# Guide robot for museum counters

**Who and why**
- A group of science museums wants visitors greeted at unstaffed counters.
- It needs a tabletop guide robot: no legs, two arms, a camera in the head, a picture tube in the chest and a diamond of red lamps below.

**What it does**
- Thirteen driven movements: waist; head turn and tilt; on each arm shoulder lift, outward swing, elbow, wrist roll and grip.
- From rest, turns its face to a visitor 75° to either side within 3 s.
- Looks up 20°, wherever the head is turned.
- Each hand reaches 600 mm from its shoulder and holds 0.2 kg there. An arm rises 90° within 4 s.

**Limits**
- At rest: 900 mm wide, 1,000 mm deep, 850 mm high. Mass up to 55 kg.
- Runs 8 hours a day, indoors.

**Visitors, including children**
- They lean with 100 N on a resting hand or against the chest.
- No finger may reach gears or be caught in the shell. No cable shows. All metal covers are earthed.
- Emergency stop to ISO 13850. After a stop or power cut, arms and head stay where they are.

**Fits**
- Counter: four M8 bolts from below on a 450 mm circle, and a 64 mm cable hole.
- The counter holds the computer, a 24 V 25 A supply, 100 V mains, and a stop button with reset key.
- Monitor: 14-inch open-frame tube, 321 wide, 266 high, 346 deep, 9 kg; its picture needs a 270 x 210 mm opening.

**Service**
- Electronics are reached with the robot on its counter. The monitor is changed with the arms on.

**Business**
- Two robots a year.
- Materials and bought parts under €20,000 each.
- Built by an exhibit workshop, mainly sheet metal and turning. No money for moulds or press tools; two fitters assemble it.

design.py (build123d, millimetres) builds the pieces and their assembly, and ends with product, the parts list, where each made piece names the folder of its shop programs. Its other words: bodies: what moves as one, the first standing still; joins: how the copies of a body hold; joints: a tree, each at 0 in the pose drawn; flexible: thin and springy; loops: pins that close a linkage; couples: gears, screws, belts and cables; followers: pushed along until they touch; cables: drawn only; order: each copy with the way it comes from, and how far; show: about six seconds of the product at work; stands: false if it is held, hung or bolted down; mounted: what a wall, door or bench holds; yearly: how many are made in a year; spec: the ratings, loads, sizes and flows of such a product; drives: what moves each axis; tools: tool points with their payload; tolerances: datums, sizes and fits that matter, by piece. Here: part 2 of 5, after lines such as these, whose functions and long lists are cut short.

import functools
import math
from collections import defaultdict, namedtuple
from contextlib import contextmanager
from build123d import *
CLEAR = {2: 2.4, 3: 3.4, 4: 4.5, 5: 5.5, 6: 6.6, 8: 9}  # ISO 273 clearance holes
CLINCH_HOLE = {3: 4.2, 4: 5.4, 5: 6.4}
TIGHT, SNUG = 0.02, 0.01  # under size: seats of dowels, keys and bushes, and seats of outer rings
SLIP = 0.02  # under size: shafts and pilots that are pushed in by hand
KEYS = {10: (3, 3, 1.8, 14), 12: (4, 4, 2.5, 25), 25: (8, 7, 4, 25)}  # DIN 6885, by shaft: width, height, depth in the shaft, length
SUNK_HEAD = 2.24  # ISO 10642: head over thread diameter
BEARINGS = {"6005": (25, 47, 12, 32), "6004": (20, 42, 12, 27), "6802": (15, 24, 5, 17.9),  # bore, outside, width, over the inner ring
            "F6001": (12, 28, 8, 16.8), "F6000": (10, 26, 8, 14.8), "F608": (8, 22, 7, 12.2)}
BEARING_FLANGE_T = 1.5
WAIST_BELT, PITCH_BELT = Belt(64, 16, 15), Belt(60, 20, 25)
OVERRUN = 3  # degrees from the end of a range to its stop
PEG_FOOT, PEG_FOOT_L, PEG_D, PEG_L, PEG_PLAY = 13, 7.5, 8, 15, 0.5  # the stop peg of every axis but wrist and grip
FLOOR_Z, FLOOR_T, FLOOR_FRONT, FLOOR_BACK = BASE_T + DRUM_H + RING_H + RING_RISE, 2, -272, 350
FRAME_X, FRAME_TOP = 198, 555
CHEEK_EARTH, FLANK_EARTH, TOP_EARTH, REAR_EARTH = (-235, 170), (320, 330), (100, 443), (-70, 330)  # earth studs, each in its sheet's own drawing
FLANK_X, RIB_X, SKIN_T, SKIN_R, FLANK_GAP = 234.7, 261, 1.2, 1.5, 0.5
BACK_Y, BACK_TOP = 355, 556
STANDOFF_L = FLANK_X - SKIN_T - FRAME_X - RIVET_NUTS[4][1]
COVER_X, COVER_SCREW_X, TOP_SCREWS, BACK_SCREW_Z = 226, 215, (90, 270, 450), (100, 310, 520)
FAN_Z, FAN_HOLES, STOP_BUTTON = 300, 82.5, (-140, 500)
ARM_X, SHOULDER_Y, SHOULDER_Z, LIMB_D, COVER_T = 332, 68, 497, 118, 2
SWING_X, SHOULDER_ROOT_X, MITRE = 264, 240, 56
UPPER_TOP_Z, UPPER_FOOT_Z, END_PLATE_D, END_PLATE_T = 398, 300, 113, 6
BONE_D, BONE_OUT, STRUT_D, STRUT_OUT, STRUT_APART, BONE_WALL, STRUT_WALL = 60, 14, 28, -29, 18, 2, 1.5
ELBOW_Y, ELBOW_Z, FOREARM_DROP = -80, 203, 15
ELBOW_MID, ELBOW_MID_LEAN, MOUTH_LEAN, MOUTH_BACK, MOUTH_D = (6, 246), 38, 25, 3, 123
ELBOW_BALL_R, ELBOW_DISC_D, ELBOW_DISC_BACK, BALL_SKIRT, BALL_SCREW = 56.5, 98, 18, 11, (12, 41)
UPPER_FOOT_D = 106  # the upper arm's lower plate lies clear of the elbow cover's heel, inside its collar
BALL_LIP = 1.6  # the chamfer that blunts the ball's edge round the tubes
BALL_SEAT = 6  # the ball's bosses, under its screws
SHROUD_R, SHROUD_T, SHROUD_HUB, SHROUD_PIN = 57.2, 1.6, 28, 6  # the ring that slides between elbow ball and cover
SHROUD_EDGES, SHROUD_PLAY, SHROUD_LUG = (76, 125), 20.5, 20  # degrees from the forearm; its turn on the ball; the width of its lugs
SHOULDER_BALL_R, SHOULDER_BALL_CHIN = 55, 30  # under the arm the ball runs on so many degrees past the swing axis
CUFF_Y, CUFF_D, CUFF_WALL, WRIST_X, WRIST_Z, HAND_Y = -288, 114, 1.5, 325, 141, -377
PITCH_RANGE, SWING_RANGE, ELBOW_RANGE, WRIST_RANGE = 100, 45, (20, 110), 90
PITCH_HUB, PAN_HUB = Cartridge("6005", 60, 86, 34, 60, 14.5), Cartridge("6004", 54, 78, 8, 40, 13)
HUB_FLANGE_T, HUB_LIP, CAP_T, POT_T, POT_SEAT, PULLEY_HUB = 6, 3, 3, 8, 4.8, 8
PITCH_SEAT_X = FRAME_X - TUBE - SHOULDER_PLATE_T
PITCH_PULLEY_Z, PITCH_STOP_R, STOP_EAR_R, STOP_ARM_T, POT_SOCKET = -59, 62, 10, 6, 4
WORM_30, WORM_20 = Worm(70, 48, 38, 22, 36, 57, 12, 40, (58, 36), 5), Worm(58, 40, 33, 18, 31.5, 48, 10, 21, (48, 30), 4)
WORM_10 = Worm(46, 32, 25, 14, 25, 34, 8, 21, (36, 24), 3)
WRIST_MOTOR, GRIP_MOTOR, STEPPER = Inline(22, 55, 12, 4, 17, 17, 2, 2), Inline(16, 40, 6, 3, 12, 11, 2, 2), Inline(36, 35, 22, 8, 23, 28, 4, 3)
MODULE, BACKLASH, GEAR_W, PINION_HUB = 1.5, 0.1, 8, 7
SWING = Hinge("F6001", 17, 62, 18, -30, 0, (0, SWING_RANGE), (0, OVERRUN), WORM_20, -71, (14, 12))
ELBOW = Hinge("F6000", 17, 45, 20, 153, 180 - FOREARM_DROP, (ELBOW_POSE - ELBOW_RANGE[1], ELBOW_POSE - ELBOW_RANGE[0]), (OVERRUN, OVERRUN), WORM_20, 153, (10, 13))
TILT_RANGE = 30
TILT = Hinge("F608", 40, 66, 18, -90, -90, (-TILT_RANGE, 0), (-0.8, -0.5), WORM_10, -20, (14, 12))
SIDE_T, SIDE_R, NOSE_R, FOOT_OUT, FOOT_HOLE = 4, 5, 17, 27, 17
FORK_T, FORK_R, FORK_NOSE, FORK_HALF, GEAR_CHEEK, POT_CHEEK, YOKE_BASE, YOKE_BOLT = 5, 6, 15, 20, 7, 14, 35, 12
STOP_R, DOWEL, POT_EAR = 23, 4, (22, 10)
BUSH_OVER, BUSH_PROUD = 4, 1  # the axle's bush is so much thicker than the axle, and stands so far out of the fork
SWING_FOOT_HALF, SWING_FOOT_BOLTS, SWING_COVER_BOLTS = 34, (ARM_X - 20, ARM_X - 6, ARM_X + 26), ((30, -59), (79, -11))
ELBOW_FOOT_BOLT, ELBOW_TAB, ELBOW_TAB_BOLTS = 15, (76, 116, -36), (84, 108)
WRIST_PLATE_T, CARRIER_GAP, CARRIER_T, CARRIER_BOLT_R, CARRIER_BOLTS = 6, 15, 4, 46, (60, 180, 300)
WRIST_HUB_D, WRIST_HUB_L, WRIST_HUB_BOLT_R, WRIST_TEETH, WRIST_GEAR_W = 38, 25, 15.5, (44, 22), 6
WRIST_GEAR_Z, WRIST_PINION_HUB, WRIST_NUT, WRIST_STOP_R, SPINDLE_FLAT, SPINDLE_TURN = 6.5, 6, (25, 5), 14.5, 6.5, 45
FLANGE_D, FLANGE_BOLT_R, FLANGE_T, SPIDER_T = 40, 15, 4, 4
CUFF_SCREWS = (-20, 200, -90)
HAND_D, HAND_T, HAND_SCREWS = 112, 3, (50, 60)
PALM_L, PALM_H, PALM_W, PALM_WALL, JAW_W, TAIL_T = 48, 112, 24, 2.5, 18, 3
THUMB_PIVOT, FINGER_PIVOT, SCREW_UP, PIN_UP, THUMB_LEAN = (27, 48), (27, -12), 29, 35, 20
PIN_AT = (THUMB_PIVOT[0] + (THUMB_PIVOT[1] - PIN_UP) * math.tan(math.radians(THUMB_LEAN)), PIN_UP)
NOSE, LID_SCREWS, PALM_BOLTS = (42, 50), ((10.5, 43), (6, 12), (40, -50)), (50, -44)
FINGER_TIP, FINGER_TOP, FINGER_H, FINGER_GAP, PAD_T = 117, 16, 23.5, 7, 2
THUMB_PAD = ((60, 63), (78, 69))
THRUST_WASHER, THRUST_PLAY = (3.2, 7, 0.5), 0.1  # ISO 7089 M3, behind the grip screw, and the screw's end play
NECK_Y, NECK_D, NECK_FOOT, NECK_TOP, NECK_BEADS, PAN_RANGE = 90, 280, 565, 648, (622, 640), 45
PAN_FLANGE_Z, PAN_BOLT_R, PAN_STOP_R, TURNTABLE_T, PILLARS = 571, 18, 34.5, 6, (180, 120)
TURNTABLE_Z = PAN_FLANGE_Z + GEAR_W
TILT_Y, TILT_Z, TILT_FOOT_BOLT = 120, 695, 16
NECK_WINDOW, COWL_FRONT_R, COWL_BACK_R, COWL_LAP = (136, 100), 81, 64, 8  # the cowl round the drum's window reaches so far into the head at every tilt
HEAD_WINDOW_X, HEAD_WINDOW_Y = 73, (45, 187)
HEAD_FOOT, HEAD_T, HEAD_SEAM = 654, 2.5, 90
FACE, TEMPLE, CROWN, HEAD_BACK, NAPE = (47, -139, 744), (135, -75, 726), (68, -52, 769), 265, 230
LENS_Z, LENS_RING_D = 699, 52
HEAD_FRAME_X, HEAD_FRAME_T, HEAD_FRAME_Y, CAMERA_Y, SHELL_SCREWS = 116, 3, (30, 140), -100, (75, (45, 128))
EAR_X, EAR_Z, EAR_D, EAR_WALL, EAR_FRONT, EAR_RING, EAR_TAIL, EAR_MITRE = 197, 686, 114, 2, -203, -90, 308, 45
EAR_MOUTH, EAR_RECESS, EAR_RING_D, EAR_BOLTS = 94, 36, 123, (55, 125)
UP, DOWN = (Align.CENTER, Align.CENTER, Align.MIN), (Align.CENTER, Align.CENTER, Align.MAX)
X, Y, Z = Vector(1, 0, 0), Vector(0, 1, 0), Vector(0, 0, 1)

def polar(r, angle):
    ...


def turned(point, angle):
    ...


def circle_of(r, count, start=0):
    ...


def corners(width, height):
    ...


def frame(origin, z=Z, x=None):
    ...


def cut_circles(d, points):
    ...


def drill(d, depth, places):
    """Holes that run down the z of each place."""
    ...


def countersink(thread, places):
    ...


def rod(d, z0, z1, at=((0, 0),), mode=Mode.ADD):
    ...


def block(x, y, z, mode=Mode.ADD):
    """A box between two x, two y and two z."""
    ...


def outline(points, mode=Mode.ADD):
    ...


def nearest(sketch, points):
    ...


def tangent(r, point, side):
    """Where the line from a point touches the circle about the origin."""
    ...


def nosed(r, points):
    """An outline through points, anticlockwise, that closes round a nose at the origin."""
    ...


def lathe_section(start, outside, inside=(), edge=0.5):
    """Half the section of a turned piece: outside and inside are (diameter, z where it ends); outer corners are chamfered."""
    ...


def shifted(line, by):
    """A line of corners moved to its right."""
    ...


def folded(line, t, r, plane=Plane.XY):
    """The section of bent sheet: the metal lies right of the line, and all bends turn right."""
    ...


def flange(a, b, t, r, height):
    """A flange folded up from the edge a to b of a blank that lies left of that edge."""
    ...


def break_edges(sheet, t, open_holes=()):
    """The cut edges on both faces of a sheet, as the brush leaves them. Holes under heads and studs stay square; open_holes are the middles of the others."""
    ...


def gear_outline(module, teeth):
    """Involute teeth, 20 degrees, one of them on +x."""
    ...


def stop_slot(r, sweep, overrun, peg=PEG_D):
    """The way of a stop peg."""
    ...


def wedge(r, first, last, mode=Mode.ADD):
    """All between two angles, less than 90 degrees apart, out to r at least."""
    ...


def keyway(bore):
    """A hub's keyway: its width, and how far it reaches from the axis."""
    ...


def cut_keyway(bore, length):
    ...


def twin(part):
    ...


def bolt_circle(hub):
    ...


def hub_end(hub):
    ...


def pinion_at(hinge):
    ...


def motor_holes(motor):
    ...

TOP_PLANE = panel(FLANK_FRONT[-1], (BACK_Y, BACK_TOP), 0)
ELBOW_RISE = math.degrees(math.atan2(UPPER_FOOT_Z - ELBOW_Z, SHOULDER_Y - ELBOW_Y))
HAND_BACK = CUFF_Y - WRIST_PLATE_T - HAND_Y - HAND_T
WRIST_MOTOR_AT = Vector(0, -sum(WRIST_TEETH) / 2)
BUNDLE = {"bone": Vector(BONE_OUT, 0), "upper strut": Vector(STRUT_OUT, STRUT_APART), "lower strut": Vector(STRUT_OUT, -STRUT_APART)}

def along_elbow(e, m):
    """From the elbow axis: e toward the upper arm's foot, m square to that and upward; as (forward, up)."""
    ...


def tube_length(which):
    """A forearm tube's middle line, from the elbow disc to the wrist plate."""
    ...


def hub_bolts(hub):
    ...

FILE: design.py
def make_rear_cover(brushed=True):
    """Drawn from behind: x across, y up, z outward."""
    top, slope = BACK_TOP + 2 * SKIN_T + 0.3, -TOP_PLANE.y_dir.Z / TOP_PLANE.y_dir.Y
    with BuildPart() as cover:
        extrude(folded([(FLOOR_Z, SKIN_T), (top, SKIN_T), (top + 14 * slope, SKIN_T - 14)], SKIN_T, SKIN_R, Plane.YZ.offset(-COVER_X)), amount=2 * COVER_X, dir=X)
        with BuildSketch():
            for row in range(-5, 6):  # fan grille
                with Locations((0, FAN_Z + 8 * row)):
                    SlotOverall(2 * math.sqrt(44 ** 2 - (8 * row) ** 2), 5)
            with Locations((0, 440)):  # vents over the boards
                with GridLocations(14, 0, 21, 1):
                    SlotOverall(50, 4, rotation=90)
            with Locations(*[p + Y * FAN_Z for p in corners(FAN_HOLES, FAN_HOLES)], *[(k * COVER_SCREW_X, z) for k in (-1, 1) for z in BACK_SCREW_Z]):
                Circle(CLEAR[4] / 2)
            with Locations(REAR_EARTH):
                Circle(2)
            with Locations(STOP_BUTTON):
                Circle(22.3 / 2)  # IEC 60947-5-1 panel hole
        extrude(amount=SKIN_T, mode=Mode.SUBTRACT)
        if brushed:
            break_edges(cover, SKIN_T)
    return cover.part


# ---------------------------------------------------------------- bearing cartridges of shoulder pitch and neck pan

def cap_screws(hub):
    """The cap's own screws lie between the potentiometer's three."""
    return circle_of(bolt_circle(hub), 3, 20) + circle_of(bolt_circle(hub), 3, 100)


def hub_housing(hub, pegs=()):
    outer, end = BEARINGS[hub.bearing][1], hub_end(hub)
    with BuildPart() as housing:
        revolve(lathe_section(end, [(hub.outside, -HUB_FLANGE_T), (hub.flange, 0), (hub.outside, hub.nose)], [(outer - SNUG, hub.nose - HUB_LIP), (outer - 6, hub.nose)]), Axis.Z)
        drill(CLEAR[5], HUB_FLANGE_T, [*hub_bolts(hub), *pegs])
        drill(3, 12, [frame(p + Z * end, -Z) for p in circle_of(bolt_circle(hub), 3, 60) + cap_screws(hub)])
    return housing.part


def make_pitch_housing():
    return hub_housing(PITCH_HUB)


def make_pan_housing():
    return hub_housing(PAN_HUB, [-X * PAN_STOP_R])


def pitch_pegs():
    angle = PITCH_RANGE / 2 + OVERRUN + math.degrees(math.asin((12 + PEG_D) / 2 / PITCH_STOP_R))
    return [polar(PITCH_STOP_R, k * angle) for k in (-1, 1)]


def hub_cap(hub, ears=()):
    """Each ear carries a stop peg, and its flanks run tangent into the rim."""
    rim = hub.outside / 2 + 2
    with BuildPart() as cap:
        with BuildSketch():
            Circle(rim)
            for ear in ears:
                left, right = (tangent(rim - STOP_EAR_R, ear, k).normalized() for k in (1, -1))
                outline([right * rim, ear + right * STOP_EAR_R, ear + left * STOP_EAR_R, left * rim])
                with Locations(ear):
                    Circle(STOP_EAR_R)
                cut_circles(CLEAR[5], [ear])
            cut_circles(BEARINGS[hub.bearing][1] - 6, [(0, 0)])
            cut_circles(CLEAR[3], circle_of(bolt_circle(hub), 3, 60) + cap_screws(hub))
        extrude(amount=-CAP_T)
        countersink(3, [frame(p - Z * CAP_T, -Z) for p in cap_screws(hub)])
    return cap.part


def make_pitch_cap():
    return hub_cap(PITCH_HUB, pitch_pegs())


def make_pan_cap():
    return hub_cap(PAN_HUB)


def spacer(outside, bore, length):
    with BuildPart() as tube:
        revolve(lathe_section(0, [(outside, length)], [(bore + 0.1, length)], edge=0.3), Axis.Z)
    return tube.part


def hub_spacer(hub):
    """Its collar keeps it on the axis until the shaft comes."""
    bore, outer, width, _ = BEARINGS[hub.bearing]
    length = hub.span - width
    with BuildPart() as tube:
        revolve(lathe_section(0, [(bore + 5, length / 2 - 2), (outer - 0.5, length / 2 + 2), (bore + 5, length)], [(bore + 0.3, length)]), Axis.Z)
    return tube.part


def make_pitch_spacer():
    return hub_spacer(PITCH_HUB)


def make_pitch_bush():
    return spacer(30, 25, hub_end(PITCH_HUB) - PITCH_PULLEY_Z - STOP_ARM_T)


def make_pan_spacer():
    return hub_spacer(PAN_HUB)


def make_pan_bush():
    return spacer(25, 20, CAP_T + POT_T + 1)


PITCH_YOKE_Z = SWING_X - YOKE_BASE - PITCH_SEAT_X
PITCH_KEY_W, PITCH_KEY_H, PITCH_KEY_DEPTH, PITCH_KEY_L = KEYS[25]
PITCH_KEY_Z, PITCH_KEY_FLOOR = PITCH_PULLEY_Z + STOP_ARM_T - 0.5 - PITCH_KEY_L / 2, 25 / 2 - PITCH_KEY_DEPTH
PITCH_NUT_Z = PITCH_PULLEY_Z - PITCH_BELT.width - 11
PAN_NUT_Z = hub_end(PAN_HUB) - CAP_T - POT_T - 1
PITCH_NUT, PAN_NUT = (38, 10.5), (32, 9.6)  # GUK M25x1.5 and M20x1: diameter, and height over the nylon ring
PITCH_END_Z, PAN_END_Z = PITCH_NUT_Z - 12.5, PAN_NUT_Z - 11.5  # each thread runs right through its nut's ring
BALL_BOLT_R = 19.5


def make_pitch_shaft():
    collar, face = PITCH_HUB.nose - HUB_LIP, PITCH_YOKE_Z
    with BuildPart() as shaft:
        revolve(lathe_section(PITCH_END_Z, [(25 - SLIP, collar), (31, face - 8), (46, face), (19.97, face + 3)], [(PITCH_HUB.bore, face + 3)]), Axis.Z)
        drill(5, 8, [p + Z * face for p in corners(2 * YOKE_BOLT, 2 * YOKE_BOLT)])
        drill(3, 8, [p + Z * face for p in circle_of(BALL_BOLT_R, 2)])
        with BuildSketch(Plane((-PITCH_KEY_FLOOR, 0, PITCH_KEY_Z), x_dir=Z, z_dir=-X)):  # DIN 6885 keyway; it faces up while the arm hangs, and the key is laid in
            SlotCenterToCenter(PITCH_KEY_L, PITCH_KEY_W)
        extrude(amount=PITCH_KEY_DEPTH, mode=Mode.SUBTRACT)
    return shaft.part


def make_stop_arm():
    with BuildPart() as arm:
        with BuildSketch():
            Circle(22)
            with Locations(polar(PITCH_STOP_R / 2, PITCH_RANGE / 2)):
                SlotCenterToCenter(PITCH_STOP_R, 12, rotation=PITCH_RANGE / 2)
            cut_circles(25.3, [(0, 0)])
            Rectangle(keyway(25)[1], PITCH_KEY_W + 0.2, align=(Align.MAX, Align.CENTER), mode=Mode.SUBTRACT)
        extrude(amount=STOP_ARM_T / 2, both=True)
    return arm.part


def make_pan_shaft():
    face = PAN_FLANGE_Z - FRAME_TOP
    with BuildPart() as shaft:
        revolve(lathe_section(PAN_END_Z, [(20 - SLIP, PAN_HUB.nose - HUB_LIP), (26, face - 6), (46, face), (19.97, face + 6)], [(PAN_HUB.bore, face + 6)]), Axis.Z)
        drill(5, 6, [p + Z * face for p in circle_of(PAN_BOLT_R, 4, 45)])
    return shaft.part


def make_pan_gear(cut=True):
    with BuildPart() as gear:
        with BuildSketch():
            add(gear_outline(MODULE, TILT.teeth)) if cut else Circle(MODULE * (TILT.teeth + 2) / 2)
            add(stop_slot(PAN_STOP_R, (180 - PAN_RANGE, 180 + PAN_RANGE), (OVERRUN, OVERRUN)), mode=Mode.SUBTRACT)
            cut_circles(20, [(0, 0)])
            cut_circles(CLEAR[5], circle_of(PAN_BOLT_R, 4, 45))
        extrude(amount=GEAR_W)
    return gear.part


# ---------------------------------------------------------------- geared hinges of shoulder swing, elbow and neck tilt

def pot_ears(hinge):
    return [turned((POT_EAR[0], k * POT_EAR[1]), hinge.toward) for k in (-1, 1)]


def hinge_motor_holes(hinge):
    return [pinion_at(hinge) + turned(p, hinge.heading + 180) for p in motor_holes(hinge.motor)]


def side_plate(hinge, points, flanges, holes=()):
    """One of the two plates that carry a hinge's bearings and motor. Flanges are (from, to, holes along the edge, their diameter)."""
    with BuildPart() as plate:
        with BuildSketch():
            nosed(NOSE_R + (hinge is SWING), points)
            cut_circles(BEARINGS[hinge.bearing][1] - SNUG, [(0, 0)])
            cut_circles(hinge.motor.shaft + 6, [pinion_at(hinge)])
            cut_circles(CLEAR[hinge.motor.screw], hinge_motor_holes(hinge))
            cut_circles(CLEAR[5], [polar(STOP_R, hinge.toward)])
            cut_circles(3, pot_ears(hinge))
            if holes:
                cut_circles(CLEAR[4], holes)
        extrude(amount=SIDE_T)
        for a, b, bolts, d in flanges:
            add(flange(a, b, SIDE_T, SIDE_R, FOOT_OUT))
            out = (Vector(b) - Vector(a)).normalized().cross(Z)
            drill(d, SIDE_T, [frame(Vector(p) + out * (SIDE_R + SIDE_T) + Z * FOOT_HOLE, out) for p in bolts])
    return plate.part


def make_swing_plate_a():
    low, mid = UPPER_TOP_Z + END_PLATE_T + SIDE_R + SIDE_T - SHOULDER_Z, ARM_X - SWING_X
    a, b = (mid - SWING_FOOT_HALF, low), (mid + SWING_FOOT_HALF, low)
    return side_plate(SWING, [(32, -45), (22, -56), (22, -63), a, b, (mid + SWING_FOOT_HALF, -40), (mid + 18, -8), (mid + 4, 4)], [(a, b, [(x - SWING_X, low) for x in SWING_FOOT_BOLTS], CLEAR[5])], SWING_COVER_BOLTS)


def make_swing_plate_b():
    return twin(make_swing_plate_a())


def make_elbow_plate_a():
    high, mid = UPPER_FOOT_Z - END_PLATE_T - SIDE_R - SIDE_T - ELBOW_Z, ELBOW_Y - SHOULDER_Y
    a, b = (mid + 24, high), (mid - 24, high)
    c, d = along_elbow(ELBOW_TAB[1], ELBOW_TAB[2]), along_elbow(ELBOW_TAB[0], ELBOW_TAB[2])
    return side_plate(ELBOW, [along_elbow(36, 18), along_elbow(90, 14), a, b, c, d, along_elbow(30, -28)],
                      [(a, b, [(mid + k * ELBOW_FOOT_BOLT, high) for k in (-1, 1)], CLEAR[5]), (c, d, [along_elbow(e, ELBOW_TAB[2]) for e in ELBOW_TAB_BOLTS], CLEAR[4])])


def make_elbow_plate_b():
    return twin(make_elbow_plate_a())


def make_tilt_plate():
    low = TURNTABLE_Z + TURNTABLE_T + SIDE_R + SIDE_T - TILT_Z
    a, b = (-25, low), (25, low)
    return side_plate(TILT, [(-36, -56), a, b, (36, -56)], [(a, b, [(k * TILT_FOOT_BOLT, low) for k in (-1, 1)], CLEAR[5])])


def fork_bolts(hinge):
    return [Vector(-hinge.bolts[0], k * hinge.bolts[1]) for k in (-1, 1)]


def fork_dowel(hinge):
    """It carries the sector's torque into the fork."""
    return Vector(-hinge.bolts[0] - 1, 0)


def cheek_outline(hinge, base):
    with BuildSketch() as cheek:
        nosed(FORK_NOSE, [(-hinge.bolts[0], FORK_HALF), (-base, FORK_HALF), (-base, -FORK_HALF), (-hinge.bolts[0], -FORK_HALF)])
        cut_circles(BEARINGS[hinge.bearing][0], [(0, 0)])
    return cheek.sketch


def yoke(hinge, bolt):
    """A fork bent in one piece; its base lies at -x."""
    gear, pot = hinge.gap + GEAR_CHEEK + FORK_T, -hinge.gap - POT_CHEEK - FORK_T
    with BuildPart() as fork:
        extrude(folded([(FORK_NOSE, pot), (-YOKE_BASE, pot), (-YOKE_BASE, gear), (FORK_NOSE, gear)], FORK_T, FORK_R, Plane.XZ), amount=FORK_HALF, both=True)
        extrude(cheek_outline(hinge, YOKE_BASE + 1), amount=-pot + 1, both=True, mode=Mode.INTERSECT)
        drill(BEARINGS[hinge.bearing][0] + BUSH_OVER, FORK_T, [frame(Z * pot, -Z)])
        drill(4, FORK_T, [p + Z * gear for p in fork_bolts(hinge)])
        drill(DOWEL - TIGHT, FORK_T, [fork_dowel(hinge) + Z * gear])
        drill(bolt, FORK_T, [frame((-YOKE_BASE, p.X, p.Y), -X) for p in corners(2 * YOKE_BOLT, 2 * YOKE_BOLT)])
        drill(20, FORK_T, [frame((-YOKE_BASE, 0, 0), -X)])
    return fork.part


def make_shoulder_yoke():
    return yoke(SWING, CLEAR[5])


def make_head_yoke():
    return yoke(TILT, 4)


def make_elbow_cheek():
    with BuildPart() as cheek:
        extrude(cheek_outline(ELBOW, ELBOW_DISC_BACK), amount=FORK_T)
        rod(4, 0, FORK_T, fork_bolts(ELBOW), Mode.SUBTRACT)
        rod(DOWEL - TIGHT, 0, FORK_T, [fork_dowel(ELBOW)], Mode.SUBTRACT)
    return cheek.part


def make_elbow_sensor_cheek():
    with BuildPart() as cheek:
        extrude(cheek_outline(ELBOW, ELBOW_DISC_BACK), amount=FORK_T)
        rod(BEARINGS[ELBOW.bearing][0] + BUSH_OVER, 0, FORK_T, mode=Mode.SUBTRACT)
    return cheek.part


def sector(hinge, cut):
    """A part of a gear, bolted to the fork; +x points at the pinion."""
    pitch, tip, root = 360 / hinge.teeth, MODULE * (hinge.teeth + 2) / 2, MODULE * (hinge.teeth - 2.5) / 2
    first = (math.floor((hinge.sweep[0] - OVERRUN) / pitch) - 1.5) * pitch
    last = (math.ceil((hinge.sweep[1] + OVERRUN) / pitch) + 1.5) * pitch
    fork, tail = hinge.fork - hinge.toward, hinge.bolts[0] + 7
    with BuildPart() as gear:
        with BuildSketch():
            add(gear_outline(MODULE, hinge.teeth)) if cut else Circle(tip)
            outline([polar(root - 2, first), *[polar(2 * tip, first + (last - first) * k / 3) for k in range(4)], polar(root - 2, last),
                     turned((-tail, FORK_HALF), fork), turned((-tail, -FORK_HALF), fork)], Mode.INTERSECT)
            add(stop_slot(STOP_R, hinge.sweep, hinge.overrun), mode=Mode.SUBTRACT)
            cut_circles(BEARINGS[hinge.bearing][0], [(0, 0)])
            cut_circles(CLEAR[4], [turned(p, fork) for p in fork_bolts(hinge)])
            cut_circles(DOWEL, [turned(fork_dowel(hinge), fork)])
        extrude(amount=GEAR_W / 2, both=True)
    return gear.part


def make_swing_sector(cut=True):
    return sector(SWING, cut)


def make_elbow_sector(cut=True):
    return sector(ELBOW, cut)


def make_tilt_sector(cut=True):
    return sector(TILT, cut)


def set_screw_place(bore, r, hub_l):
    """On a shaft's flat, or opposite its key, where it only keeps the hub from sliding."""
    way = -X if bore in KEYS else X
    return frame(way * r + Z * hub_l / 2, way)


def pinion(module, teeth, width, hub_d, hub_l, bore, screw, cut):
    tip = module * (teeth + 2)
    with BuildPart() as gear:
        revolve(lathe_section(0, [(hub_d, hub_l), (tip, hub_l + width)], [(bore, hub_l + width)], edge=0.3), Axis.Z)
        if cut:
            with BuildSketch(Plane.XY.offset(hub_l)):
                Circle(tip)
                add(gear_outline(module, teeth), mode=Mode.SUBTRACT)
            extrude(amount=width, mode=Mode.SUBTRACT)
        if bore in KEYS:
            cut_keyway(bore, hub_l + width)
        drill(screw, hub_d / 2, [set_screw_place(bore, hub_d / 2, hub_l)])
    return gear.part


def make_pinion_20(cut=True):
    return pinion(MODULE, ELBOW.pinion, GEAR_W + 1, 20, PINION_HUB, WORM_20.shaft, 4, cut)


def make_pinion_18(cut=True):
    return pinion(MODULE, SWING.pinion, GEAR_W + 1, 20, PINION_HUB, WORM_20.shaft, 4, cut)


def make_neck_pinion(cut=True):
    return pinion(MODULE, TILT.pinion, GEAR_W + 1, 18, PINION_HUB, WORM_10.shaft, 4, cut)


def axle_length(hinge):
    return 2 * (hinge.gap + FORK_T) + GEAR_CHEEK + POT_CHEEK + GEAR_W + BUSH_PROUD - 0.5


def axle(hinge, drilled):
    d, length = BEARINGS[hinge.bearing][0], axle_length(hinge)
    with BuildPart() as pin:
        revolve(lathe_section(-length, [(d - SLIP, 0), (d + 6, 3)]), Axis.Z)
        if drilled:
            drill(5, 15, [frame((0, 0, -length), -Z)])
    return pin.part


def hinge_spacer(hinge):
    d, _, width, _ = BEARINGS[hinge.bearing]
    return spacer(d + 4, d, 2 * (hinge.gap + SIDE_T + BEARING_FLANGE_T - width))


def bush_d(hinge):
    return BEARINGS[hinge.bearing][0] + BUSH_OVER - SLIP


def hinge_bush(hinge):
    """It slides through the fork's second cheek, so the axle's screw clamps the inner rings whatever the fork's width."""
    length = POT_CHEEK + FORK_T + BUSH_PROUD - SIDE_T - BEARING_FLANGE_T
    with BuildPart() as bush:
        revolve(lathe_section(0, [(bush_d(hinge), length)], [(BEARINGS[hinge.bearing][0], length)], edge=0.4), Axis.Z)
    return bush.part


def make_swing_axle(drilled=True):
    return axle(SWING, drilled)


def make_elbow_axle(drilled=True):
    return axle(ELBOW, drilled)


def make_tilt_axle(drilled=True):
    return axle(TILT, drilled)


def make_swing_spacer():
    return hinge_spacer(SWING)


def make_elbow_spacer():
    return hinge_spacer(ELBOW)


def make_tilt_spacer():
    return hinge_spacer(TILT)


def make_swing_bush():
    return hinge_bush(SWING)


def make_elbow_bush():
    return hinge_bush(ELBOW)


def make_tilt_bush():
    return hinge_bush(TILT)


# ---------------------------------------------------------------- limbs; x points away from the torso

def limb_tube(d, wall, length, mitre=0):
    with BuildPart() as tube:
        with BuildSketch():
            Circle(d / 2)
            Circle(d / 2 - wall, mode=Mode.SUBTRACT)
        extrude(amount=length + d)
        split(bisect_by=Plane((0, 0, length), z_dir=(math.sin(math.radians(mitre)), 0, math.cos(math.radians(mitre)))), keep=Keep.BOTTOM)
    return tube.part


def make_upper_arm_tube():
    return limb_tube(BONE_D, BONE_WALL, UPPER_TOP_Z - UPPER_FOOT_Z)


def make_upper_arm_strut():
    return limb_tube(STRUT_D, STRUT_WALL, UPPER_TOP_Z - UPPER_FOOT_Z)


def make_forearm_tube():
    return limb_tube(BONE_D, BONE_WALL, tube_length("bone"), FOREARM_DROP)


def make_forearm_upper_strut():
    return limb_tube(STRUT_D, STRUT_WALL, tube_length("upper strut"), FOREARM_DROP)


def make_forearm_lower_strut():
    return limb_tube(STRUT_D, STRUT_WALL, tube_length("lower strut"), FOREARM_DROP)


def end_plate(d, hole, hole_at):
    with BuildSketch() as plate:
        Circle(d / 2)
        cut_circles(hole, [hole_at])  # cable way
    return plate.sketch


def make_upper_arm_top():
    with BuildPart() as plate:
        extrude(end_plate(END_PLATE_D, BONE_D - 2 * BONE_WALL - 1, BUNDLE["bone"]), amount=END_PLATE_T)
        rod(5, 0, END_PLATE_T, [(x - ARM_X, k * (SWING.gap + FOOT_HOLE)) for x in SWING_FOOT_BOLTS for k in (-1, 1)], Mode.SUBTRACT)
        rod(8, 0, END_PLATE_T, [BUNDLE["upper strut"], BUNDLE["lower strut"]], Mode.SUBTRACT)  # vents for welding
    return plate.part


def make_upper_arm_foot():
    with BuildPart() as plate:
        extrude(end_plate(UPPER_FOOT_D, 30, (4, 0)), amount=END_PLATE_T)
        rod(5, 0, END_PLATE_T, corners(2 * (ELBOW.gap + FOOT_HOLE), 2 * ELBOW_FOOT_BOLT), Mode.SUBTRACT)
    return plate.part


def ball_screws():
    return corners(2 * BALL_SCREW[0], 2 * BALL_SCREW[1])


def make_elbow_disc():
    with BuildPart() as disc:
        extrude(end_plate(ELBOW_DISC_D, 26, (2, 0)), amount=END_PLATE_T)
        rod(3, 0, END_PLATE_T, ball_screws(), Mode.SUBTRACT)
    return disc.part


def make_elbow_ball_a():
    """One of two halves, about the elbow axis; z runs along the forearm, x away from the seam, y away from the torso."""
    face, r, screws = ELBOW_DISC_BACK + END_PLATE_T, ELBOW_BALL_R + 1, [(BALL_SCREW[1], k * BALL_SCREW[0]) for k in (-1, 1)]
    with BuildPart() as ball:
        Sphere(ELBOW_BALL_R, rotation=(0, 0, 180))
        block((0.2, r), (-r, r), (-BALL_SKIRT, r), Mode.INTERSECT)
        with BuildPart(mode=Mode.SUBTRACT):
            Sphere(ELBOW_BALL_R - COVER_T, rotation=(0, 0, 180))
            rod(9, face, r, screws, Mode.SUBTRACT)
        rod(ELBOW_DISC_D + 0.4, ELBOW_DISC_BACK, face, mode=Mode.SUBTRACT)
        with BuildSketch(Plane.XY.offset(face)):  # round the three tubes
            with Locations((0, BONE_OUT)):
                Circle(BONE_D / 2 + 0.5)
            with Locations((0, STRUT_OUT)):
                SlotCenterToCenter(2 * STRUT_APART, STRUT_D + 1)
                Rectangle(2 * STRUT_APART, BONE_OUT - STRUT_OUT, align=(Align.CENTER, Align.MIN))
        extrude(amount=r, mode=Mode.SUBTRACT)
        chamfer([edge for edge in ball.edges() if (edge @ 0.5).length > ELBOW_BALL_R - 0.1 and (edge @ 0.5).Z > face], BALL_LIP)
        rod(CLEAR[3], face, r, screws, Mode.SUBTRACT)
        rod(6.2, face + BALL_SEAT, r, screws, Mode.SUBTRACT)
        drill(SHROUD_PIN + 0.4, 2 * r, [frame(Y * r, Y, X)])
    return ball.part


def make_elbow_ball_b():
    return twin(make_elbow_ball_a())


def make_elbow_shroud():
    """About the elbow axis, with x along the forearm. It rides on the ball until the side plates hold it back, and so closes the
    crescent between ball and cover at both ends of the range. It is slit underneath, and is sprung over the ball."""
    r, inner = SHROUD_R + SHROUD_T, ELBOW_BALL_R - COVER_T
    lug = 90 + math.degrees(math.asin(BALL_SKIRT / math.sqrt(inner ** 2 - SHROUD_LUG ** 2 / 4))) + SHROUD_PLAY
    with BuildPart() as shroud:
        with BuildSketch():
            Circle(SHROUD_HUB / 2)
            for k in (-1, 1):
                wedge(r, k * SHROUD_EDGES[0], k * SHROUD_EDGES[1])
        extrude(amount=r + 1, both=True)
        Sphere(r, mode=Mode.INTERSECT)
        with BuildPart(mode=Mode.SUBTRACT):
            Sphere(SHROUD_R)
            with BuildSketch():  # the lugs meet the ball's rim before the shroud can leave it
                for k in (-1, 1):
                    wedge(r, k * lug, k * (SHROUD_EDGES[1] + 1))
                Circle(inner - 1, mode=Mode.SUBTRACT)
            extrude(amount=SHROUD_LUG / 2, both=True, mode=Mode.SUBTRACT)
            for k in (-1, 1):
                rod(SHROUD_PIN, *sorted((k * inner, k * r)), mode=Mode.SUBTRACT)
        block((-r, r), (-r - 1, 0), (-0.3, 0.3), Mode.SUBTRACT)
    return shroud.part


def make_shoulder_ball():
    """About the swing axis; z runs along the pitch shaft, x points down."""
    seat, r = -YOKE_BASE - 8, SHOULDER_BALL_R + 5
    with BuildPart() as ball:
        with BuildSketch(Plane.XZ):
            outline([(-r, 0), (-r, seat - 3), (r, seat - 3), (r, r * math.tan(math.radians(SHOULDER_BALL_CHIN))), (0, 0)])
        extrude(amount=r, both=True)
        Sphere(SHOULDER_BALL_R, rotation=(0, 0, 180), mode=Mode.INTERSECT)
        with BuildPart(mode=Mode.SUBTRACT):
            Sphere(SHOULDER_BALL_R - COVER_T, rotation=(0, 0, 180))
            block((-r, r), (-r, r), (seat, r), Mode.INTERSECT)
        drill(32, 3, [(0, 0, seat)])
        drill(CLEAR[3], 3, [p + Z * seat for p in circle_of(BALL_BOLT_R, 2)])
    return ball.part


@functools.cache
def shoulder_bend(r):
    """The mitred bend about the swing axis: x outward, y up."""
    out, past = ARM_X - SWING_X, LIMB_D / 2 - r
    with BuildPart() as bend:
        with BuildLine():
            Polyline((SHOULDER_ROOT_X - SWING_X - past, 0), (out - MITRE, 0), (out, -MITRE), (out, UPPER_TOP_Z - SHOULDER_Z - past))
        with BuildSketch(Plane.YZ.offset(SHOULDER_ROOT_X - SWING_X - past)):
            Circle(r)
        sweep(transition=Transition.RIGHT)
    return bend.part


def shoulder_cover(side):
    """The front half (side 1) holds the inserts; the screws come from behind."""
    seat = SWING.gap + SIDE_T
    with BuildPart() as cover:
        rod(11, *sorted((side * seat, side * LIMB_D)), SWING_COVER_BOLTS)
        add(shoulder_bend(LIMB_D / 2 - COVER_T / 2), mode=Mode.INTERSECT)
        with BuildPart():
            add(shoulder_bend(LIMB_D / 2))
            add(shoulder_bend(LIMB_D / 2 - COVER_T), mode=Mode.SUBTRACT)
            block((-100, 200), (-200, 100), (side * 0.1, side * LIMB_D), Mode.INTERSECT)
        if side > 0:
            rod(5, seat, seat + 11, SWING_COVER_BOLTS, Mode.SUBTRACT)
        else:
            rod(CLEAR[4], -LIMB_D, -seat, SWING_COVER_BOLTS, Mode.SUBTRACT)
            rod(8, -LIMB_D, -seat - 6, SWING_COVER_BOLTS, Mode.SUBTRACT)
    return cover.part


def make_left_shoulder_front():
    return shoulder_cover(1)


def make_left_shoulder_back():
    return shoulder_cover(-1)


def make_right_shoulder_front():
    return twin(shoulder_cover(1))


def make_right_shoulder_back():
    return twin(shoulder_cover(-1))


@functools.cache
def elbow_bend(wall):
    """The elbow about its axis, in the robot's directions. Its crook lies nearly flat at the upper arm, so there the room inside is set back."""
    mouth = Vector(0, math.cos(math.radians(MOUTH_LEAN)), math.sin(math.radians(MOUTH_LEAN)))
    lean = Vector(0, math.sin(math.radians(ELBOW_MID_LEAN)), math.cos(math.radians(ELBOW_MID_LEAN)))
    rows = [(mouth * MOUTH_BACK, mouth, MOUTH_D / 2 - wall), (Vector(0, ELBOW_MID[0] - ELBOW_Y, ELBOW_MID[1] - ELBOW_Z), lean, LIMB_D / 2 + 1 - wall * 1.15),
            (ELBOW_FOOT + Y * wall * 0.8, Z, LIMB_D / 2 + 1 - wall * 2)]
    with BuildPart() as bend:
        for origin, way, r in rows:
            with BuildSketch(Plane(origin, x_dir=X.cross(way), z_dir=way)):
                Circle(r)
        loft()
    return bend.part


ELBOW_SEAM = Plane((0, 0, 0), x_dir=X, z_dir=(0, -math.sin(math.radians(ELBOW_RISE)), math.cos(math.radians(ELBOW_RISE))))
ELBOW_TAB_TOP = ELBOW_TAB[2] - SIDE_R
ELBOW_FOOT = Vector(0, SHOULDER_Y - ELBOW_Y, UPPER_FOOT_Z - ELBOW_Z)


def elbow_bosses():
    return [Vector(k * (ELBOW.gap + FOOT_HOLE), e) for k in (-1, 1) for e in ELBOW_TAB_BOLTS]


def elbow_cover(side):
    """The upper half (side 1) holds the inserts; the screws come from below. A flat collar closes round the upper arm's foot, and the seam crosses it square."""
    seat, collar = ELBOW_TAB_TOP - SIDE_T * (side < 0), ELBOW_FOOT.Z - COVER_T
    knee = polar(collar / math.sin(math.radians(ELBOW_RISE)), ELBOW_RISE)
    seam = shifted([polar(-LIMB_D, ELBOW_RISE), knee, knee + Y * LIMB_D], -side * 0.1)
    places = [ELBOW_SEAM.location * frame(p + Z * seat, -Z * side) for p in elbow_bosses()]
    with BuildPart() as cover:
        with Locations(*places):
            Cylinder(5.5, LIMB_D, align=DOWN)
        add(elbow_bend(COVER_T / 2), mode=Mode.INTERSECT)
        with BuildPart():
            add(elbow_bend(0))
            with BuildPart(mode=Mode.SUBTRACT):
                add(elbow_bend(COVER_T))
                split(bisect_by=Plane.XY.offset(collar), keep=Keep.BOTTOM)
            drill(UPPER_FOOT_D + 0.8, COVER_T + 1, [ELBOW_FOOT])
            with BuildSketch(Plane.YZ):
                outline([*seam, *[p + polar(2 * LIMB_D, ELBOW_RISE + side * 90) for p in (seam[-1], seam[0])]])
            extrude(amount=LIMB_D, both=True, mode=Mode.INTERSECT)
        if side > 0:
            drill(5, 12, places)
        else:
            drill(CLEAR[4], LIMB_D, places)
            drill(8, LIMB_D, [p * Pos(0, 0, -4) for p in places])
    return cover.part


def make_elbow_top_cover():
    return elbow_cover(1)


def make_elbow_under_cover():
    return elbow_cover(-1)


# ---------------------------------------------------------------- wrist

BONE_AT_WRIST = Vector(ARM_X + BONE_OUT - WRIST_X, ELBOW_Z - (ELBOW_Y - CUFF_Y) * math.tan(math.radians(FOREARM_DROP)) - WRIST_Z)
CARRIER_FACE = CARRIER_GAP + CARRIER_T
SPINDLE_END, SPINDLE_THREAD_END, SPINDLE_FLAT_END = WRIST_GEAR_Z - WRIST_NUT[1] - 0.5, WRIST_GEAR_Z + 2, WRIST_GEAR_Z + WRIST_GEAR_W + 0.5
SPINDLE_COLLAR, SPINDLE_EXIT = CARRIER_FACE + WRIST_HUB_L - 2, HAND_BACK - SPIDER_T - FLANGE_T - 9

def carrier_bolts():
    return [polar(CARRIER_BOLT_R, a) for a in CARRIER_BOLTS]


def make_wrist_plate():
    d = CUFF_D - 2 * CUFF_WALL - 0.4
    with BuildPart() as plate:
        extrude(end_plate(d, 52, BONE_AT_WRIST - X), amount=WRIST_PLATE_T / 2, both=True)
        drill(4, WRIST_PLATE_T, [p + Z * WRIST_PLATE_T / 2 for p in carrier_bolts()])
        drill(3, 9, [frame(polar(d / 2, a), polar(1, a)) for a in CUFF_SCREWS])
    return plate.part


def make_cuff():
    """Drawn with x upward."""
    with BuildPart() as cuff:
        add(limb_tube(CUFF_D, CUFF_WALL, WRIST_PLATE_T + HAND_BACK - 1))
        drill(CLEAR[3], 5, [frame(polar(CUFF_D / 2, a - 90) + Z * (WRIST_PLATE_T / 2), polar(1, a - 90)) for a in CUFF_SCREWS])
    return cuff.part


def wrist_hub_bolts():
    return circle_of(WRIST_HUB_BOLT_R, 3, -30)


def make_wrist_carrier():
    with BuildPart() as carrier:
        with BuildSketch():
            Circle(CUFF_D / 2 - 3)
            cut_circles(21, [(0, 0)])
            cut_circles(24, [(36, 0), polar(37, 130)])
            cut_circles(CLEAR[4], carrier_bolts())
            cut_circles(CLEAR[3], wrist_hub_bolts())
            cut_circles(WRIST_MOTOR.pilot, [WRIST_MOTOR_AT])
            cut_circles(DOWEL - TIGHT, [-Y * WRIST_STOP_R])
            cut_circles(CLEAR[2], [WRIST_MOTOR_AT + p for p in motor_holes(WRIST_MOTOR)])
        extrude(amount=CARRIER_T / 2, both=True)
    return carrier.part


def make_wrist_housing():
    with BuildPart() as housing:
        revolve(lathe_section(0, [(WRIST_HUB_D, WRIST_HUB_L)], [(24 - SNUG, WRIST_HUB_L - 2), (21, WRIST_HUB_L)], edge=0.4), Axis.Z)
        drill(3, 9.5, [frame(p, -Z) for p in circle_of(WRIST_HUB_BOLT_R, 3, 0)])
        drill(3, 9.5, [p + Z * WRIST_HUB_L for p in circle_of(WRIST_HUB_BOLT_R, 3, 60)])
    return housing.part


def make_wrist_spacer():
    return spacer(17.5, 15, WRIST_HUB_L - 2 - 2 * BEARINGS["6802"][2])


def make_wrist_washer():
    return spacer(17.5, 15, CARRIER_FACE - WRIST_GEAR_Z - WRIST_GEAR_W)


def make_wrist_spindle():
    face = HAND_BACK - SPIDER_T
    with BuildPart() as spindle:
        revolve(lathe_section(SPINDLE_END, [(15 - SLIP, SPINDLE_COLLAR), (17.5, face - FLANGE_T), (FLANGE_D, face), (13.97, face + 3)], [(9, face + 3)], edge=0.4), Axis.Z)
        drill(3, FLANGE_T, [p + Z * face for p in circle_of(FLANGE_BOLT_R, 4)])
        drill(8, 9, [frame((9, 0, SPINDLE_EXIT), X)])  # the gripper's cable leaves here
        block((SPINDLE_FLAT - SLIP, 9), (-9, 9), (0, SPINDLE_FLAT_END), Mode.SUBTRACT)  # the flat drives the gear
    return spindle.part


def wrist_gear_bore():
    with BuildSketch() as bore:
        Circle(15 / 2)
        outline([turned(p, SPINDLE_TURN) for p in ((SPINDLE_FLAT, -9), (9, -9), (9, 9), (SPINDLE_FLAT, 9))], Mode.SUBTRACT)
    return bore.sketch


def make_wrist_gear(cut=True):
    """The stop pin runs in its slot. The blank has only a pilot hole."""
    with BuildPart() as gear:
        with BuildSketch():
            add(gear_outline(1, WRIST_TEETH[0])) if cut else Circle((WRIST_TEETH[0] + 2) / 2)
            add(stop_slot(WRIST_STOP_R, (-90 - WRIST_RANGE, WRIST_RANGE - 90), (1, 1), DOWEL), mode=Mode.SUBTRACT)
            add(wrist_gear_bore() if cut else Circle(SPINDLE_FLAT - 0.5, mode=Mode.PRIVATE), mode=Mode.SUBTRACT)
        extrude(amount=WRIST_GEAR_W / 2, both=True)
    return gear.part


def make_wrist_pinion(cut=True):
    return pinion(1, WRIST_TEETH[1], WRIST_GEAR_W, 12, WRIST_PINION_HUB, WRIST_MOTOR.shaft, 3, cut)


def make_wrist_spider():
    tips = corners(*HAND_SCREWS)
    with BuildPart() as spider:
        with BuildSketch():
            Circle(FLANGE_D / 2)
            for tip in tips[:2]:
                SlotCenterToCenter(2 * tip.length, 12, rotation=math.degrees(math.atan2(tip.Y, tip.X)))
            cut_circles(14, [(0, 0)])
            cut_circles(4, tips)
            cut_circles(CLEAR[3], circle_of(FLANGE_BOLT_R, 4, 45))
        extrude(amount=SPIDER_T)
        countersink(3, [p + Z * SPIDER_T for p in circle_of(FLANGE_BOLT_R, 4, 45)])
    return spider.part


def make_hand_disc():
    with BuildPart() as disc:
        with BuildSketch():
            Circle(HAND_D / 2)
            cut_circles(CLEAR[4], corners(*HAND_SCREWS) + [Y * v for v in PALM_BOLTS])
            cut_circles(GRIP_MOTOR.pilot, [Y * SCREW_UP])
            cut_circles(CLEAR[2], [Y * SCREW_UP + turned(p, 90) for p in motor_holes(GRIP_MOTOR)])
        extrude(amount=HAND_T)
    return disc.part


# ---------------------------------------------------------------- hand; x forward, y up

POCKET = PALM_W / 2 - PALM_WALL


def palm_outline():
    with BuildSketch() as shape:
        outline([(0, -PALM_H / 2), (PALM_L, -PALM_H / 2), (NOSE[1], -PALM_H / 2 + 12), (NOSE[1], PALM_H / 2), (0, PALM_H / 2)])
        fillet(nearest(shape, [(PALM_L, -PALM_H / 2), (NOSE[1], PALM_H / 2)]), 5)
        cut_circles(4 - TIGHT, [THUMB_PIVOT, FINGER_PIVOT])
    return shape.sketch


def make_palm():
    with BuildPart() as palm:
        extrude(Plane.XY.offset(-PALM_W / 2) * palm_outline(), amount=PALM_W - PALM_WALL)
        with BuildSketch(Plane.XY.offset(-POCKET)) as room:
            outline([(-5, 20), (12, 20), (12, -44), (60, -44), (60, 60), (15, 60), (15, 39), (-5, 39)])
            fillet(nearest(room, [(12, -44)]), 6)
            outline([(NOSE[0], SCREW_UP - 5), (60, SCREW_UP - 5), (60, SCREW_UP + 5), (NOSE[0], SCREW_UP + 5)], Mode.SUBTRACT)
        extrude(amount=2 * POCKET, mode=Mode.SUBTRACT)
        drill(3, 7, [Vector(p) + Z * POCKET for p in LID_SCREWS])
        drill(4, 10, [frame((0, v, 0), -X) for v in PALM_BOLTS])
        drill(6 - TIGHT, NOSE[1] - NOSE[0], [frame((NOSE[1], SCREW_UP, 0), X)])
    return palm.part


def make_palm_lid():
    with BuildPart() as lid:
        extrude(palm_outline(), amount=PALM_WALL)
        places = [Vector(p) + Z * PALM_WALL for p in LID_SCREWS]
        drill(CLEAR[3], PALM_WALL, places)
        countersink(3, places)
    return lid.part


def jaw(shape, pivot, slot, side, root=7.5):
    """A jaw with its tail, the slotted lever that the nut's pin works. The tail lies on one side of the nut"""
    pivot = Vector(pivot)
    way = (Vector(PIN_AT) - pivot).normalized()
    angle = math.degrees(math.atan2(way.Y, way.X))
    with BuildSketch() as tail:
        add(shape)
        outline([pivot + way * along + Z.cross(way) * k * width / 2 for along, width, k in ((0, root, -1), (slot[1], 7.5, -1), (slot[1], 7.5, 1), (0, root, 1))])
        with Locations(pivot + way * slot[1]):
            Circle(7.5 / 2)
        half = lambda along: (root + (7.5 - root) * along / slot[1]) / 2
        fillet([v for v in tail.vertices() for p in [Vector(v) - pivot] if abs(p.cross(way).length - half(p.dot(way))) < 0.01 and 0 < p.dot(way) < slot[0]], 3.5)
        with Locations(pivot + way * sum(slot) / 2):
            SlotCenterToCenter(slot[1] - slot[0], 3.1, rotation=angle, mode=Mode.SUBTRACT)
    with BuildPart() as piece:
        extrude(shape, amount=JAW_W / 2, both=True)
        extrude(Plane.XY.offset(side * JAW_W / 2) * tail.sketch, amount=TAIL_T, dir=-side * Z)
        drill(8 - TIGHT, JAW_W, [pivot + Z * JAW_W / 2])
    return piece.part


def make_thumb():
    with BuildSketch() as shape:
        with Locations(THUMB_PIVOT):
            nosed(6.3, [Vector(p) - Vector(THUMB_PIVOT) for p in ((46, 50), (54, 61), THUMB_PAD[1], (76, 75), (64, 82))])
        fillet(nearest(shape, [(54, 61)]), 5)
        fillet(nearest(shape, [(76, 75), (64, 82)]), 3)
    return jaw(shape.sketch, THUMB_PIVOT, (12.5, 15.5), 1)


def make_fingers():
    low = FINGER_TOP - 2 * FINGER_H - FINGER_GAP
    with BuildSketch() as shape:
        outline([(19, -4), (41, -4), (45, FINGER_TOP), (FINGER_TIP, FINGER_TOP), (FINGER_TIP, low), (36, low), (19, -20)])
        fillet(nearest(shape, [(41, -4)]), 3.5)
        with Locations((FINGER_TIP, (FINGER_TOP + low) / 2)):
            SlotOverall(2 * (FINGER_TIP - NOSE[1] - 3), FINGER_GAP, mode=Mode.SUBTRACT)
        fillet(shape.vertices().group_by(Axis.X)[-1], 3)
    return jaw(shape.sketch, FINGER_PIVOT, (46, 48.5), -1, 11)


def pad(length):
    with BuildPart() as rubber:
        Box(length, JAW_W - 1, PAD_T, align=UP)
    return rubber.part


def make_thumb_pad():
    return pad(18)


def make_finger_pad():
    return pad(56)


def make_grip_screw():
    """Its heel reaches between the motor's screws to the thrust washer."""
    with BuildPart() as screw:
        revolve(lathe_section(THRUST_WASHER[2] + THRUST_PLAY, [(6.5, 2.5), (9, 12), (5, NOSE[0]), (2.96, NOSE[1] - 1)], [(3, 10), (0, NOSE[1] - 1)], edge=0.3), Axis.Z)
        drill(3, 4.5, [frame((4.5, 0, 6), X)])
    return screw.part


def make_grip_nut():
    with BuildPart() as nut:
        block((-5, 5), (-4.5, PIN_UP - SCREW_UP + 3.5), (-5.5, 5.5))
        drill(5, 10, [frame((5, 0, 0), X)])
        drill(3 - TIGHT, 11, [(0, PIN_UP - SCREW_UP, 5.5)])
    return nut.part


# ---------------------------------------------------------------- neck and head

def tilt_foot_bolts():
    return [Vector(k * (TILT.gap + FOOT_HOLE), TILT_Y - NECK_Y + j * TILT_FOOT_BOLT) for k in (-1, 1) for j in (-1, 1)]


def make_turntable():
    with BuildPart() as table:
        with BuildSketch():
            RectangleRounded(PILLARS[0] + 16, PILLARS[1] + 16, 8)
            with Locations((-57, -28), (57, -28)):
                RectangleRounded(50, 44, 10, mode=Mode.SUBTRACT)
            cut_circles(20, [(0, 0)])
            cut_circles(CLEAR[5], circle_of(PAN_BOLT_R, 4, 45))
            cut_circles(5, tilt_foot_bolts())
            cut_circles(4, corners(*PILLARS))
        extrude(amount=TURNTABLE_T)
    return table.part


def neck_cowl():
    """About the tilt axis, so the head's window runs close round it and keeps fingers from the gears."""
    low, apex = NECK_TOP - TILT_Z, Y * (HEAD_FOOT + COWL_LAP - TILT_Z) / math.cos(math.radians(TILT_RANGE))
    with BuildPart() as cowl:
        for wall, mode in ((0, Mode.ADD), (COVER_T, Mode.SUBTRACT)):
            with BuildSketch(Plane.YZ):
                Circle(COWL_FRONT_R - wall)
                Rectangle(NECK_D, NECK_D, align=(Align.MIN, Align.CENTER), mode=Mode.SUBTRACT)
                Circle(COWL_BACK_R - wall)
                outline([(-NECK_D, low), (NECK_D, low), apex + polar(NECK_D, TILT_RANGE), apex, apex + polar(NECK_D, 180 - TILT_RANGE)], Mode.INTERSECT)
            extrude(amount=NECK_WINDOW[0] / 2 + COVER_T - wall, both=True, mode=mode)
    return cowl.part


def make_neck_drum():
    height, seat = NECK_TOP - NECK_FOOT, TURNTABLE_Z + TURNTABLE_T - NECK_FOOT
    with BuildPart() as drum:
        rod(NECK_D - 3, 0, height)
        fillet(drum.edges().sort_by(Axis.Z)[-1], 2)
        with Locations(*[(0, 0, z - NECK_FOOT) for z in NECK_BEADS]):
            Torus(NECK_D / 2 - 3, 3)
        rod(NECK_D - 3 - 2 * COVER_T, 0, height - COVER_T, mode=Mode.SUBTRACT)
        rod(12, seat, height - COVER_T, corners(*PILLARS))
        drill(8, height - seat - 4, [p + Z * height for p in corners(*PILLARS)])
        drill(CLEAR[4], height, [p + Z * height for p in corners(*PILLARS)])
        with BuildSketch(Plane.XY.offset(height)):  # the tilt's plates and the cables pass here
            with Locations((0, TILT_Y - NECK_Y - 10)):
                RectangleRounded(*NECK_WINDOW, 10)
        extrude(amount=-COVER_T, mode=Mode.SUBTRACT)
        add(Pos(0, TILT_Y - NECK_Y, TILT_Z - NECK_FOOT) * neck_cowl())
    return drum.part


HEAD_SEAT = TILT_Z + YOKE_BASE


def shell_screws(which=(0, 1)):
    return [Vector(k * SHELL_SCREWS[0], SHELL_SCREWS[1][j]) for k in (-1, 1) for j in which]


def camera_screws():
    return corners(28, 28)


def make_head_frame():
    """Drawn upside down, with x forward of the tilt axis."""
    t, r = HEAD_FRAME_T, 3
    half, back, front, tip = HEAD_FRAME_X - r - t, TILT_Y - HEAD_FRAME_Y[1], TILT_Y - HEAD_FRAME_Y[0], TILT_Y - CAMERA_Y - r - t
    top = HEAD_SEAT + t
    with BuildPart() as plate:
        with BuildSketch():
            outline([(back, -half), (front, -half), (front + 25, -45), (tip, -24), (tip, 24), (front + 25, 45), (front, half), (back, half)])
            cut_circles(CLEAR[4], corners(2 * YOKE_BOLT, 2 * YOKE_BOLT))
            cut_circles(CLINCH_HOLE[4], [(TILT_Y - p.Y, p.X) for p in shell_screws()])
            with Locations((62, 0)):
                RectangleRounded(56, 90, 12, mode=Mode.SUBTRACT)
        extrude(amount=t)
        for k in (-1, 1):
            add(flange(*[(back, k * half), (front, k * half)][::-k], t, r, top - EAR_Z + 14))
            drill(CLEAR[4], t, [frame((TILT_Y - y, k * HEAD_FRAME_X, top - EAR_Z), Y * k) for y in EAR_BOLTS])
            drill(8, t, [frame((TILT_Y - HEAD_SEAM, k * HEAD_FRAME_X, top - EAR_Z), Y * k)])
        add(flange((tip, -24), (tip, 24), t, r, top - LENS_Z + 22))
        drill(CLEAR[3], t, [frame((tip + r + t, p.X, top - LENS_Z + p.Y), X) for p in camera_screws()])
        drill(14, t, [frame((tip + r + t, 0, top - LENS_Z), X)])
    return plate.part


@functools.cache
def head_body(wall):
    """The faceted head, about the point of the counter below the waist axis."""
    face, temple, crown = Vector(FACE), Vector(TEMPLE), Vector(CROWN)
    nape, tail = Vector(temple.X, NAPE, temple.Z), Vector(crown.X, HEAD_BACK, crown.Z)
    under = Vector(0, math.sin(math.radians(TILT_RANGE)), -math.cos(math.radians(TILT_RANGE)))
    facets = [(face, -Y), (crown, Z), (tail, Y), (Z * HEAD_FOOT, -Z), (Vector(0, TILT_Y, TILT_Z) + under * (TILT_Z - HEAD_FOOT), under), (face, X.cross(crown - face)),
              (temple, X), (face, (temple - face).cross(Z)), (face, (temple - face).cross(crown - face)), (temple, Y.cross(crown - temple)), (nape, (tail - nape).cross(Z))]
    with BuildPart() as head:
        block((-150, 150), (-150, 280), (640, 780))
        for point, way in facets:
            for k in ((1, -1) if abs(way.X) > 0 else (1,)):
                split(bisect_by=Plane((k * point.X, point.Y, point.Z), z_dir=(k * way.X, way.Y, way.Z)).offset(-wall), keep=Keep.BOTTOM)
    return head.part


def head_shell(side):
    """The front half is side -1."""
    seat, points = HEAD_SEAT + HEAD_FRAME_T, shell_screws([int(side > 0)])
    lens = frame((0, FACE[1], LENS_Z), -Y)
    with BuildPart() as shell:
        add(head_body(0))
        with BuildPart(mode=Mode.SUBTRACT):
            add(head_body(HEAD_T))
            rod(12, seat, CROWN[2], points, Mode.SUBTRACT)
        block((-150, 150), (HEAD_SEAM + side * 0.15, side * 300), (640, 780), Mode.INTERSECT)
        rod(CLEAR[4], seat, CROWN[2], points, Mode.SUBTRACT)
        rod(8, seat + 4, CROWN[2], points, Mode.SUBTRACT)
        block((-HEAD_WINDOW_X, HEAD_WINDOW_X), HEAD_WINDOW_Y, (640, 700), Mode.SUBTRACT)  # round the neck's cowl
        block((-150, 150), (EAR_BOLTS[0] - 11, EAR_BOLTS[1] + 11), (EAR_Z - 11, EAR_Z + 11), Mode.SUBTRACT)  # round the tubes' saddles
        if side < 0:
            with Locations(lens):
                Cone(LENS_RING_D / 2 + 4, LENS_RING_D / 2 + 2, 2, align=UP)
            drill(LENS_RING_D + 0.3, 8, [lens * Pos(0, 0, 2)])
    return shell.part


def make_head_front():
    return head_shell(-1)


def make_head_back():
    return head_shell(1)


def make_lens_ring():
    r = LENS_RING_D / 2
    with BuildPart() as ring:
        with BuildSketch(Plane.XZ):
            outline([(r, 2), (r - 3, 2), (15, -3), (15, -6), (r + 4, -6), (r + 4, -HEAD_T), (r, -HEAD_T)])
        revolve(axis=Axis.Z)
    return ring.part


def ear_tube(side):
    """Drawn along z, from the ring backward; x points down."""
    with BuildPart() as tube:
        add(limb_tube(EAR_D, EAR_WALL, EAR_TAIL - EAR_RING, EAR_MITRE))
        drill(6, 5, [frame((0, side * EAR_D / 2, HEAD_SEAM - EAR_RING), Y * side)])  # the microphone's lead
    return tube.part


def make_left_ear_tube():
    return ear_tube(1)


def make_right_ear_tube():
    return ear_tube(-1)


def make_ear_hood():
    """Drawn along z, from the mouth backward."""
    r, mouth, ring = EAR_D / 2 + 1, EAR_MOUTH / 2, EAR_RING - EAR_FRONT
    with BuildPart() as hood:
        with BuildSketch(Plane.XZ) as section:
            outline([(mouth, 0), (r, 0), (r, ring - 6), (EAR_RING_D / 2, ring - 6), (EAR_RING_D / 2, ring + 8), (EAR_D / 2 + 0.2, ring + 8), (EAR_D / 2 + 0.2, ring),
                     (r - 3, ring), (r - COVER_T, ring - 8), (r - COVER_T, 6), (mouth + COVER_T, 6), (mouth + COVER_T, EAR_RECESS + COVER_T), (8, EAR_RECESS + COVER_T),
                     (8, EAR_RECESS + 7), (5, EAR_RECESS + 7), (5, EAR_RECESS + COVER_T), (1, EAR_RECESS + COVER_T), (1, EAR_RECESS), (mouth, EAR_RECESS)])
            fillet([v for v in section.vertices() if abs(v.Y) < 0.01], 4)
            fillet([v for v in section.vertices() if v.X > EAR_RING_D / 2 - 0.01], 2.5)
        revolve(axis=Axis.Z)
    return hood.part


def make_ear_cap():
    """Drawn on the slanted end of the tube."""
    long = 1 / math.cos(math.radians(EAR_MITRE))
    with BuildPart() as cap:
        with BuildSketch():
            Ellipse(EAR_D / 2 * long - 1, EAR_D / 2)
        extrude(amount=2)
    return cap.part


def make_ear_saddle():
    """Drawn about the tube's axis, with z toward the head and x along the tube."""
    reach, half = EAR_X - HEAD_FRAME_X, (EAR_BOLTS[1] - EAR_BOLTS[0]) / 2
    with BuildPart() as saddle:
        block((-half - 10, half + 10), (-10, 10), (0, reach))
        block((-half - 25, half + 25), (-22, 22), (0, EAR_D / 2 + 3))
        with Locations(Rot(0, 90, 0)):
            Cylinder(EAR_D / 2, 200, mode=Mode.SUBTRACT)
        drill(5, 12, [(k * half, 0, reach) for k in (-1, 1)])
        drill(8, reach, [(0, 0, reach)])
    return saddle.part


# ---------------------------------------------------------------- bought parts

HEADS = {"cap": {2: (3.8, 2, 1.5), 3: (5.5, 3, 2.5), 4: (7, 4, 3), 5: (8.5, 5, 4), 6: (10, 6, 5)},  # diameter, height, key
         "button": {3: (5.7, 1.65, 2), 4: (7.6, 2.2, 2.5), 5: (9.5, 2.75, 3)}}


def hexagon(across, z0, z1, mode=Mode.ADD):
    with BuildPart() as prism:
        with BuildSketch(Plane.XY.offset(z0)):
            RegularPolygon(across / 2, 6, major_radius=False)
        extrude(amount=z1 - z0)
    add(prism.part, mode=mode)


def make_screw(kind, d, length):
    with BuildPart() as screw:
        rod(d, -length, 0)
        if kind == "cap":
            head, high, key = HEADS[kind][d]
            rod(head, 0, high)
            hexagon(key, 0.45 * high, high, Mode.SUBTRACT)
        elif kind == "button":
            head, high, key = HEADS[kind][d]
            with BuildSketch(Plane.XZ):
                with BuildLine():
                    Polyline((0.4 * d, high), (0, high), (0, 0), (head / 2, 0), (head / 2, 0.15 * high))
                    RadiusArc((0.4 * d, high), (head / 2, 0.15 * high), 0.55 * head)
                make_face()
            revolve(axis=Axis.Z)
            hexagon(key, 0.3 * high, high, Mode.SUBTRACT)
        else:
            if kind == "sunk":
                Cone(d / 2, SUNK_HEAD * d / 2, (SUNK_HEAD - 1) * d / 2, align=DOWN)
            hexagon(d / 2 if kind == "set" else 0.63 * d, -0.45 * d, 0, Mode.SUBTRACT)
    return screw.part


def make_ring(bore, outside, z0, z1):
    with BuildPart() as ring:
        rod(outside, z0, z1)
        if bore:
            rod(bore, z0, z1, mode=Mode.SUBTRACT)
    return ring.part


def make_nut(d, across, height):
    with BuildPart() as nut:
        hexagon(across, 0, height)
        rod(d, 0, height, mode=Mode.SUBTRACT)
    return nut.part


def make_lock_nut(d, outside, height):
    with BuildPart() as nut:
        add(make_ring(d, outside, 0, height))
        with PolarLocations(outside / 2, 4, 45):
            Box(4, 5, 2 * height, mode=Mode.SUBTRACT)
    return nut.part


def make_clinch_nut(d):
    with BuildPart() as nut:
        rod(CLINCH_HOLE[d], -0.9, 0)
        rod({3: 6.3, 4: 7.9, 5: 8.7}[d], 0, 1.5 if d == 3 else 2)
        rod(d, -1, 2, mode=Mode.SUBTRACT)
    return nut.part


def make_flank_standoff():
    with BuildPart() as post:
        hexagon(7, 0, STANDOFF_L)
        rod(4, -11, 0)
        drill(4, 10, [(0, 0, STANDOFF_L)])
    return post.part
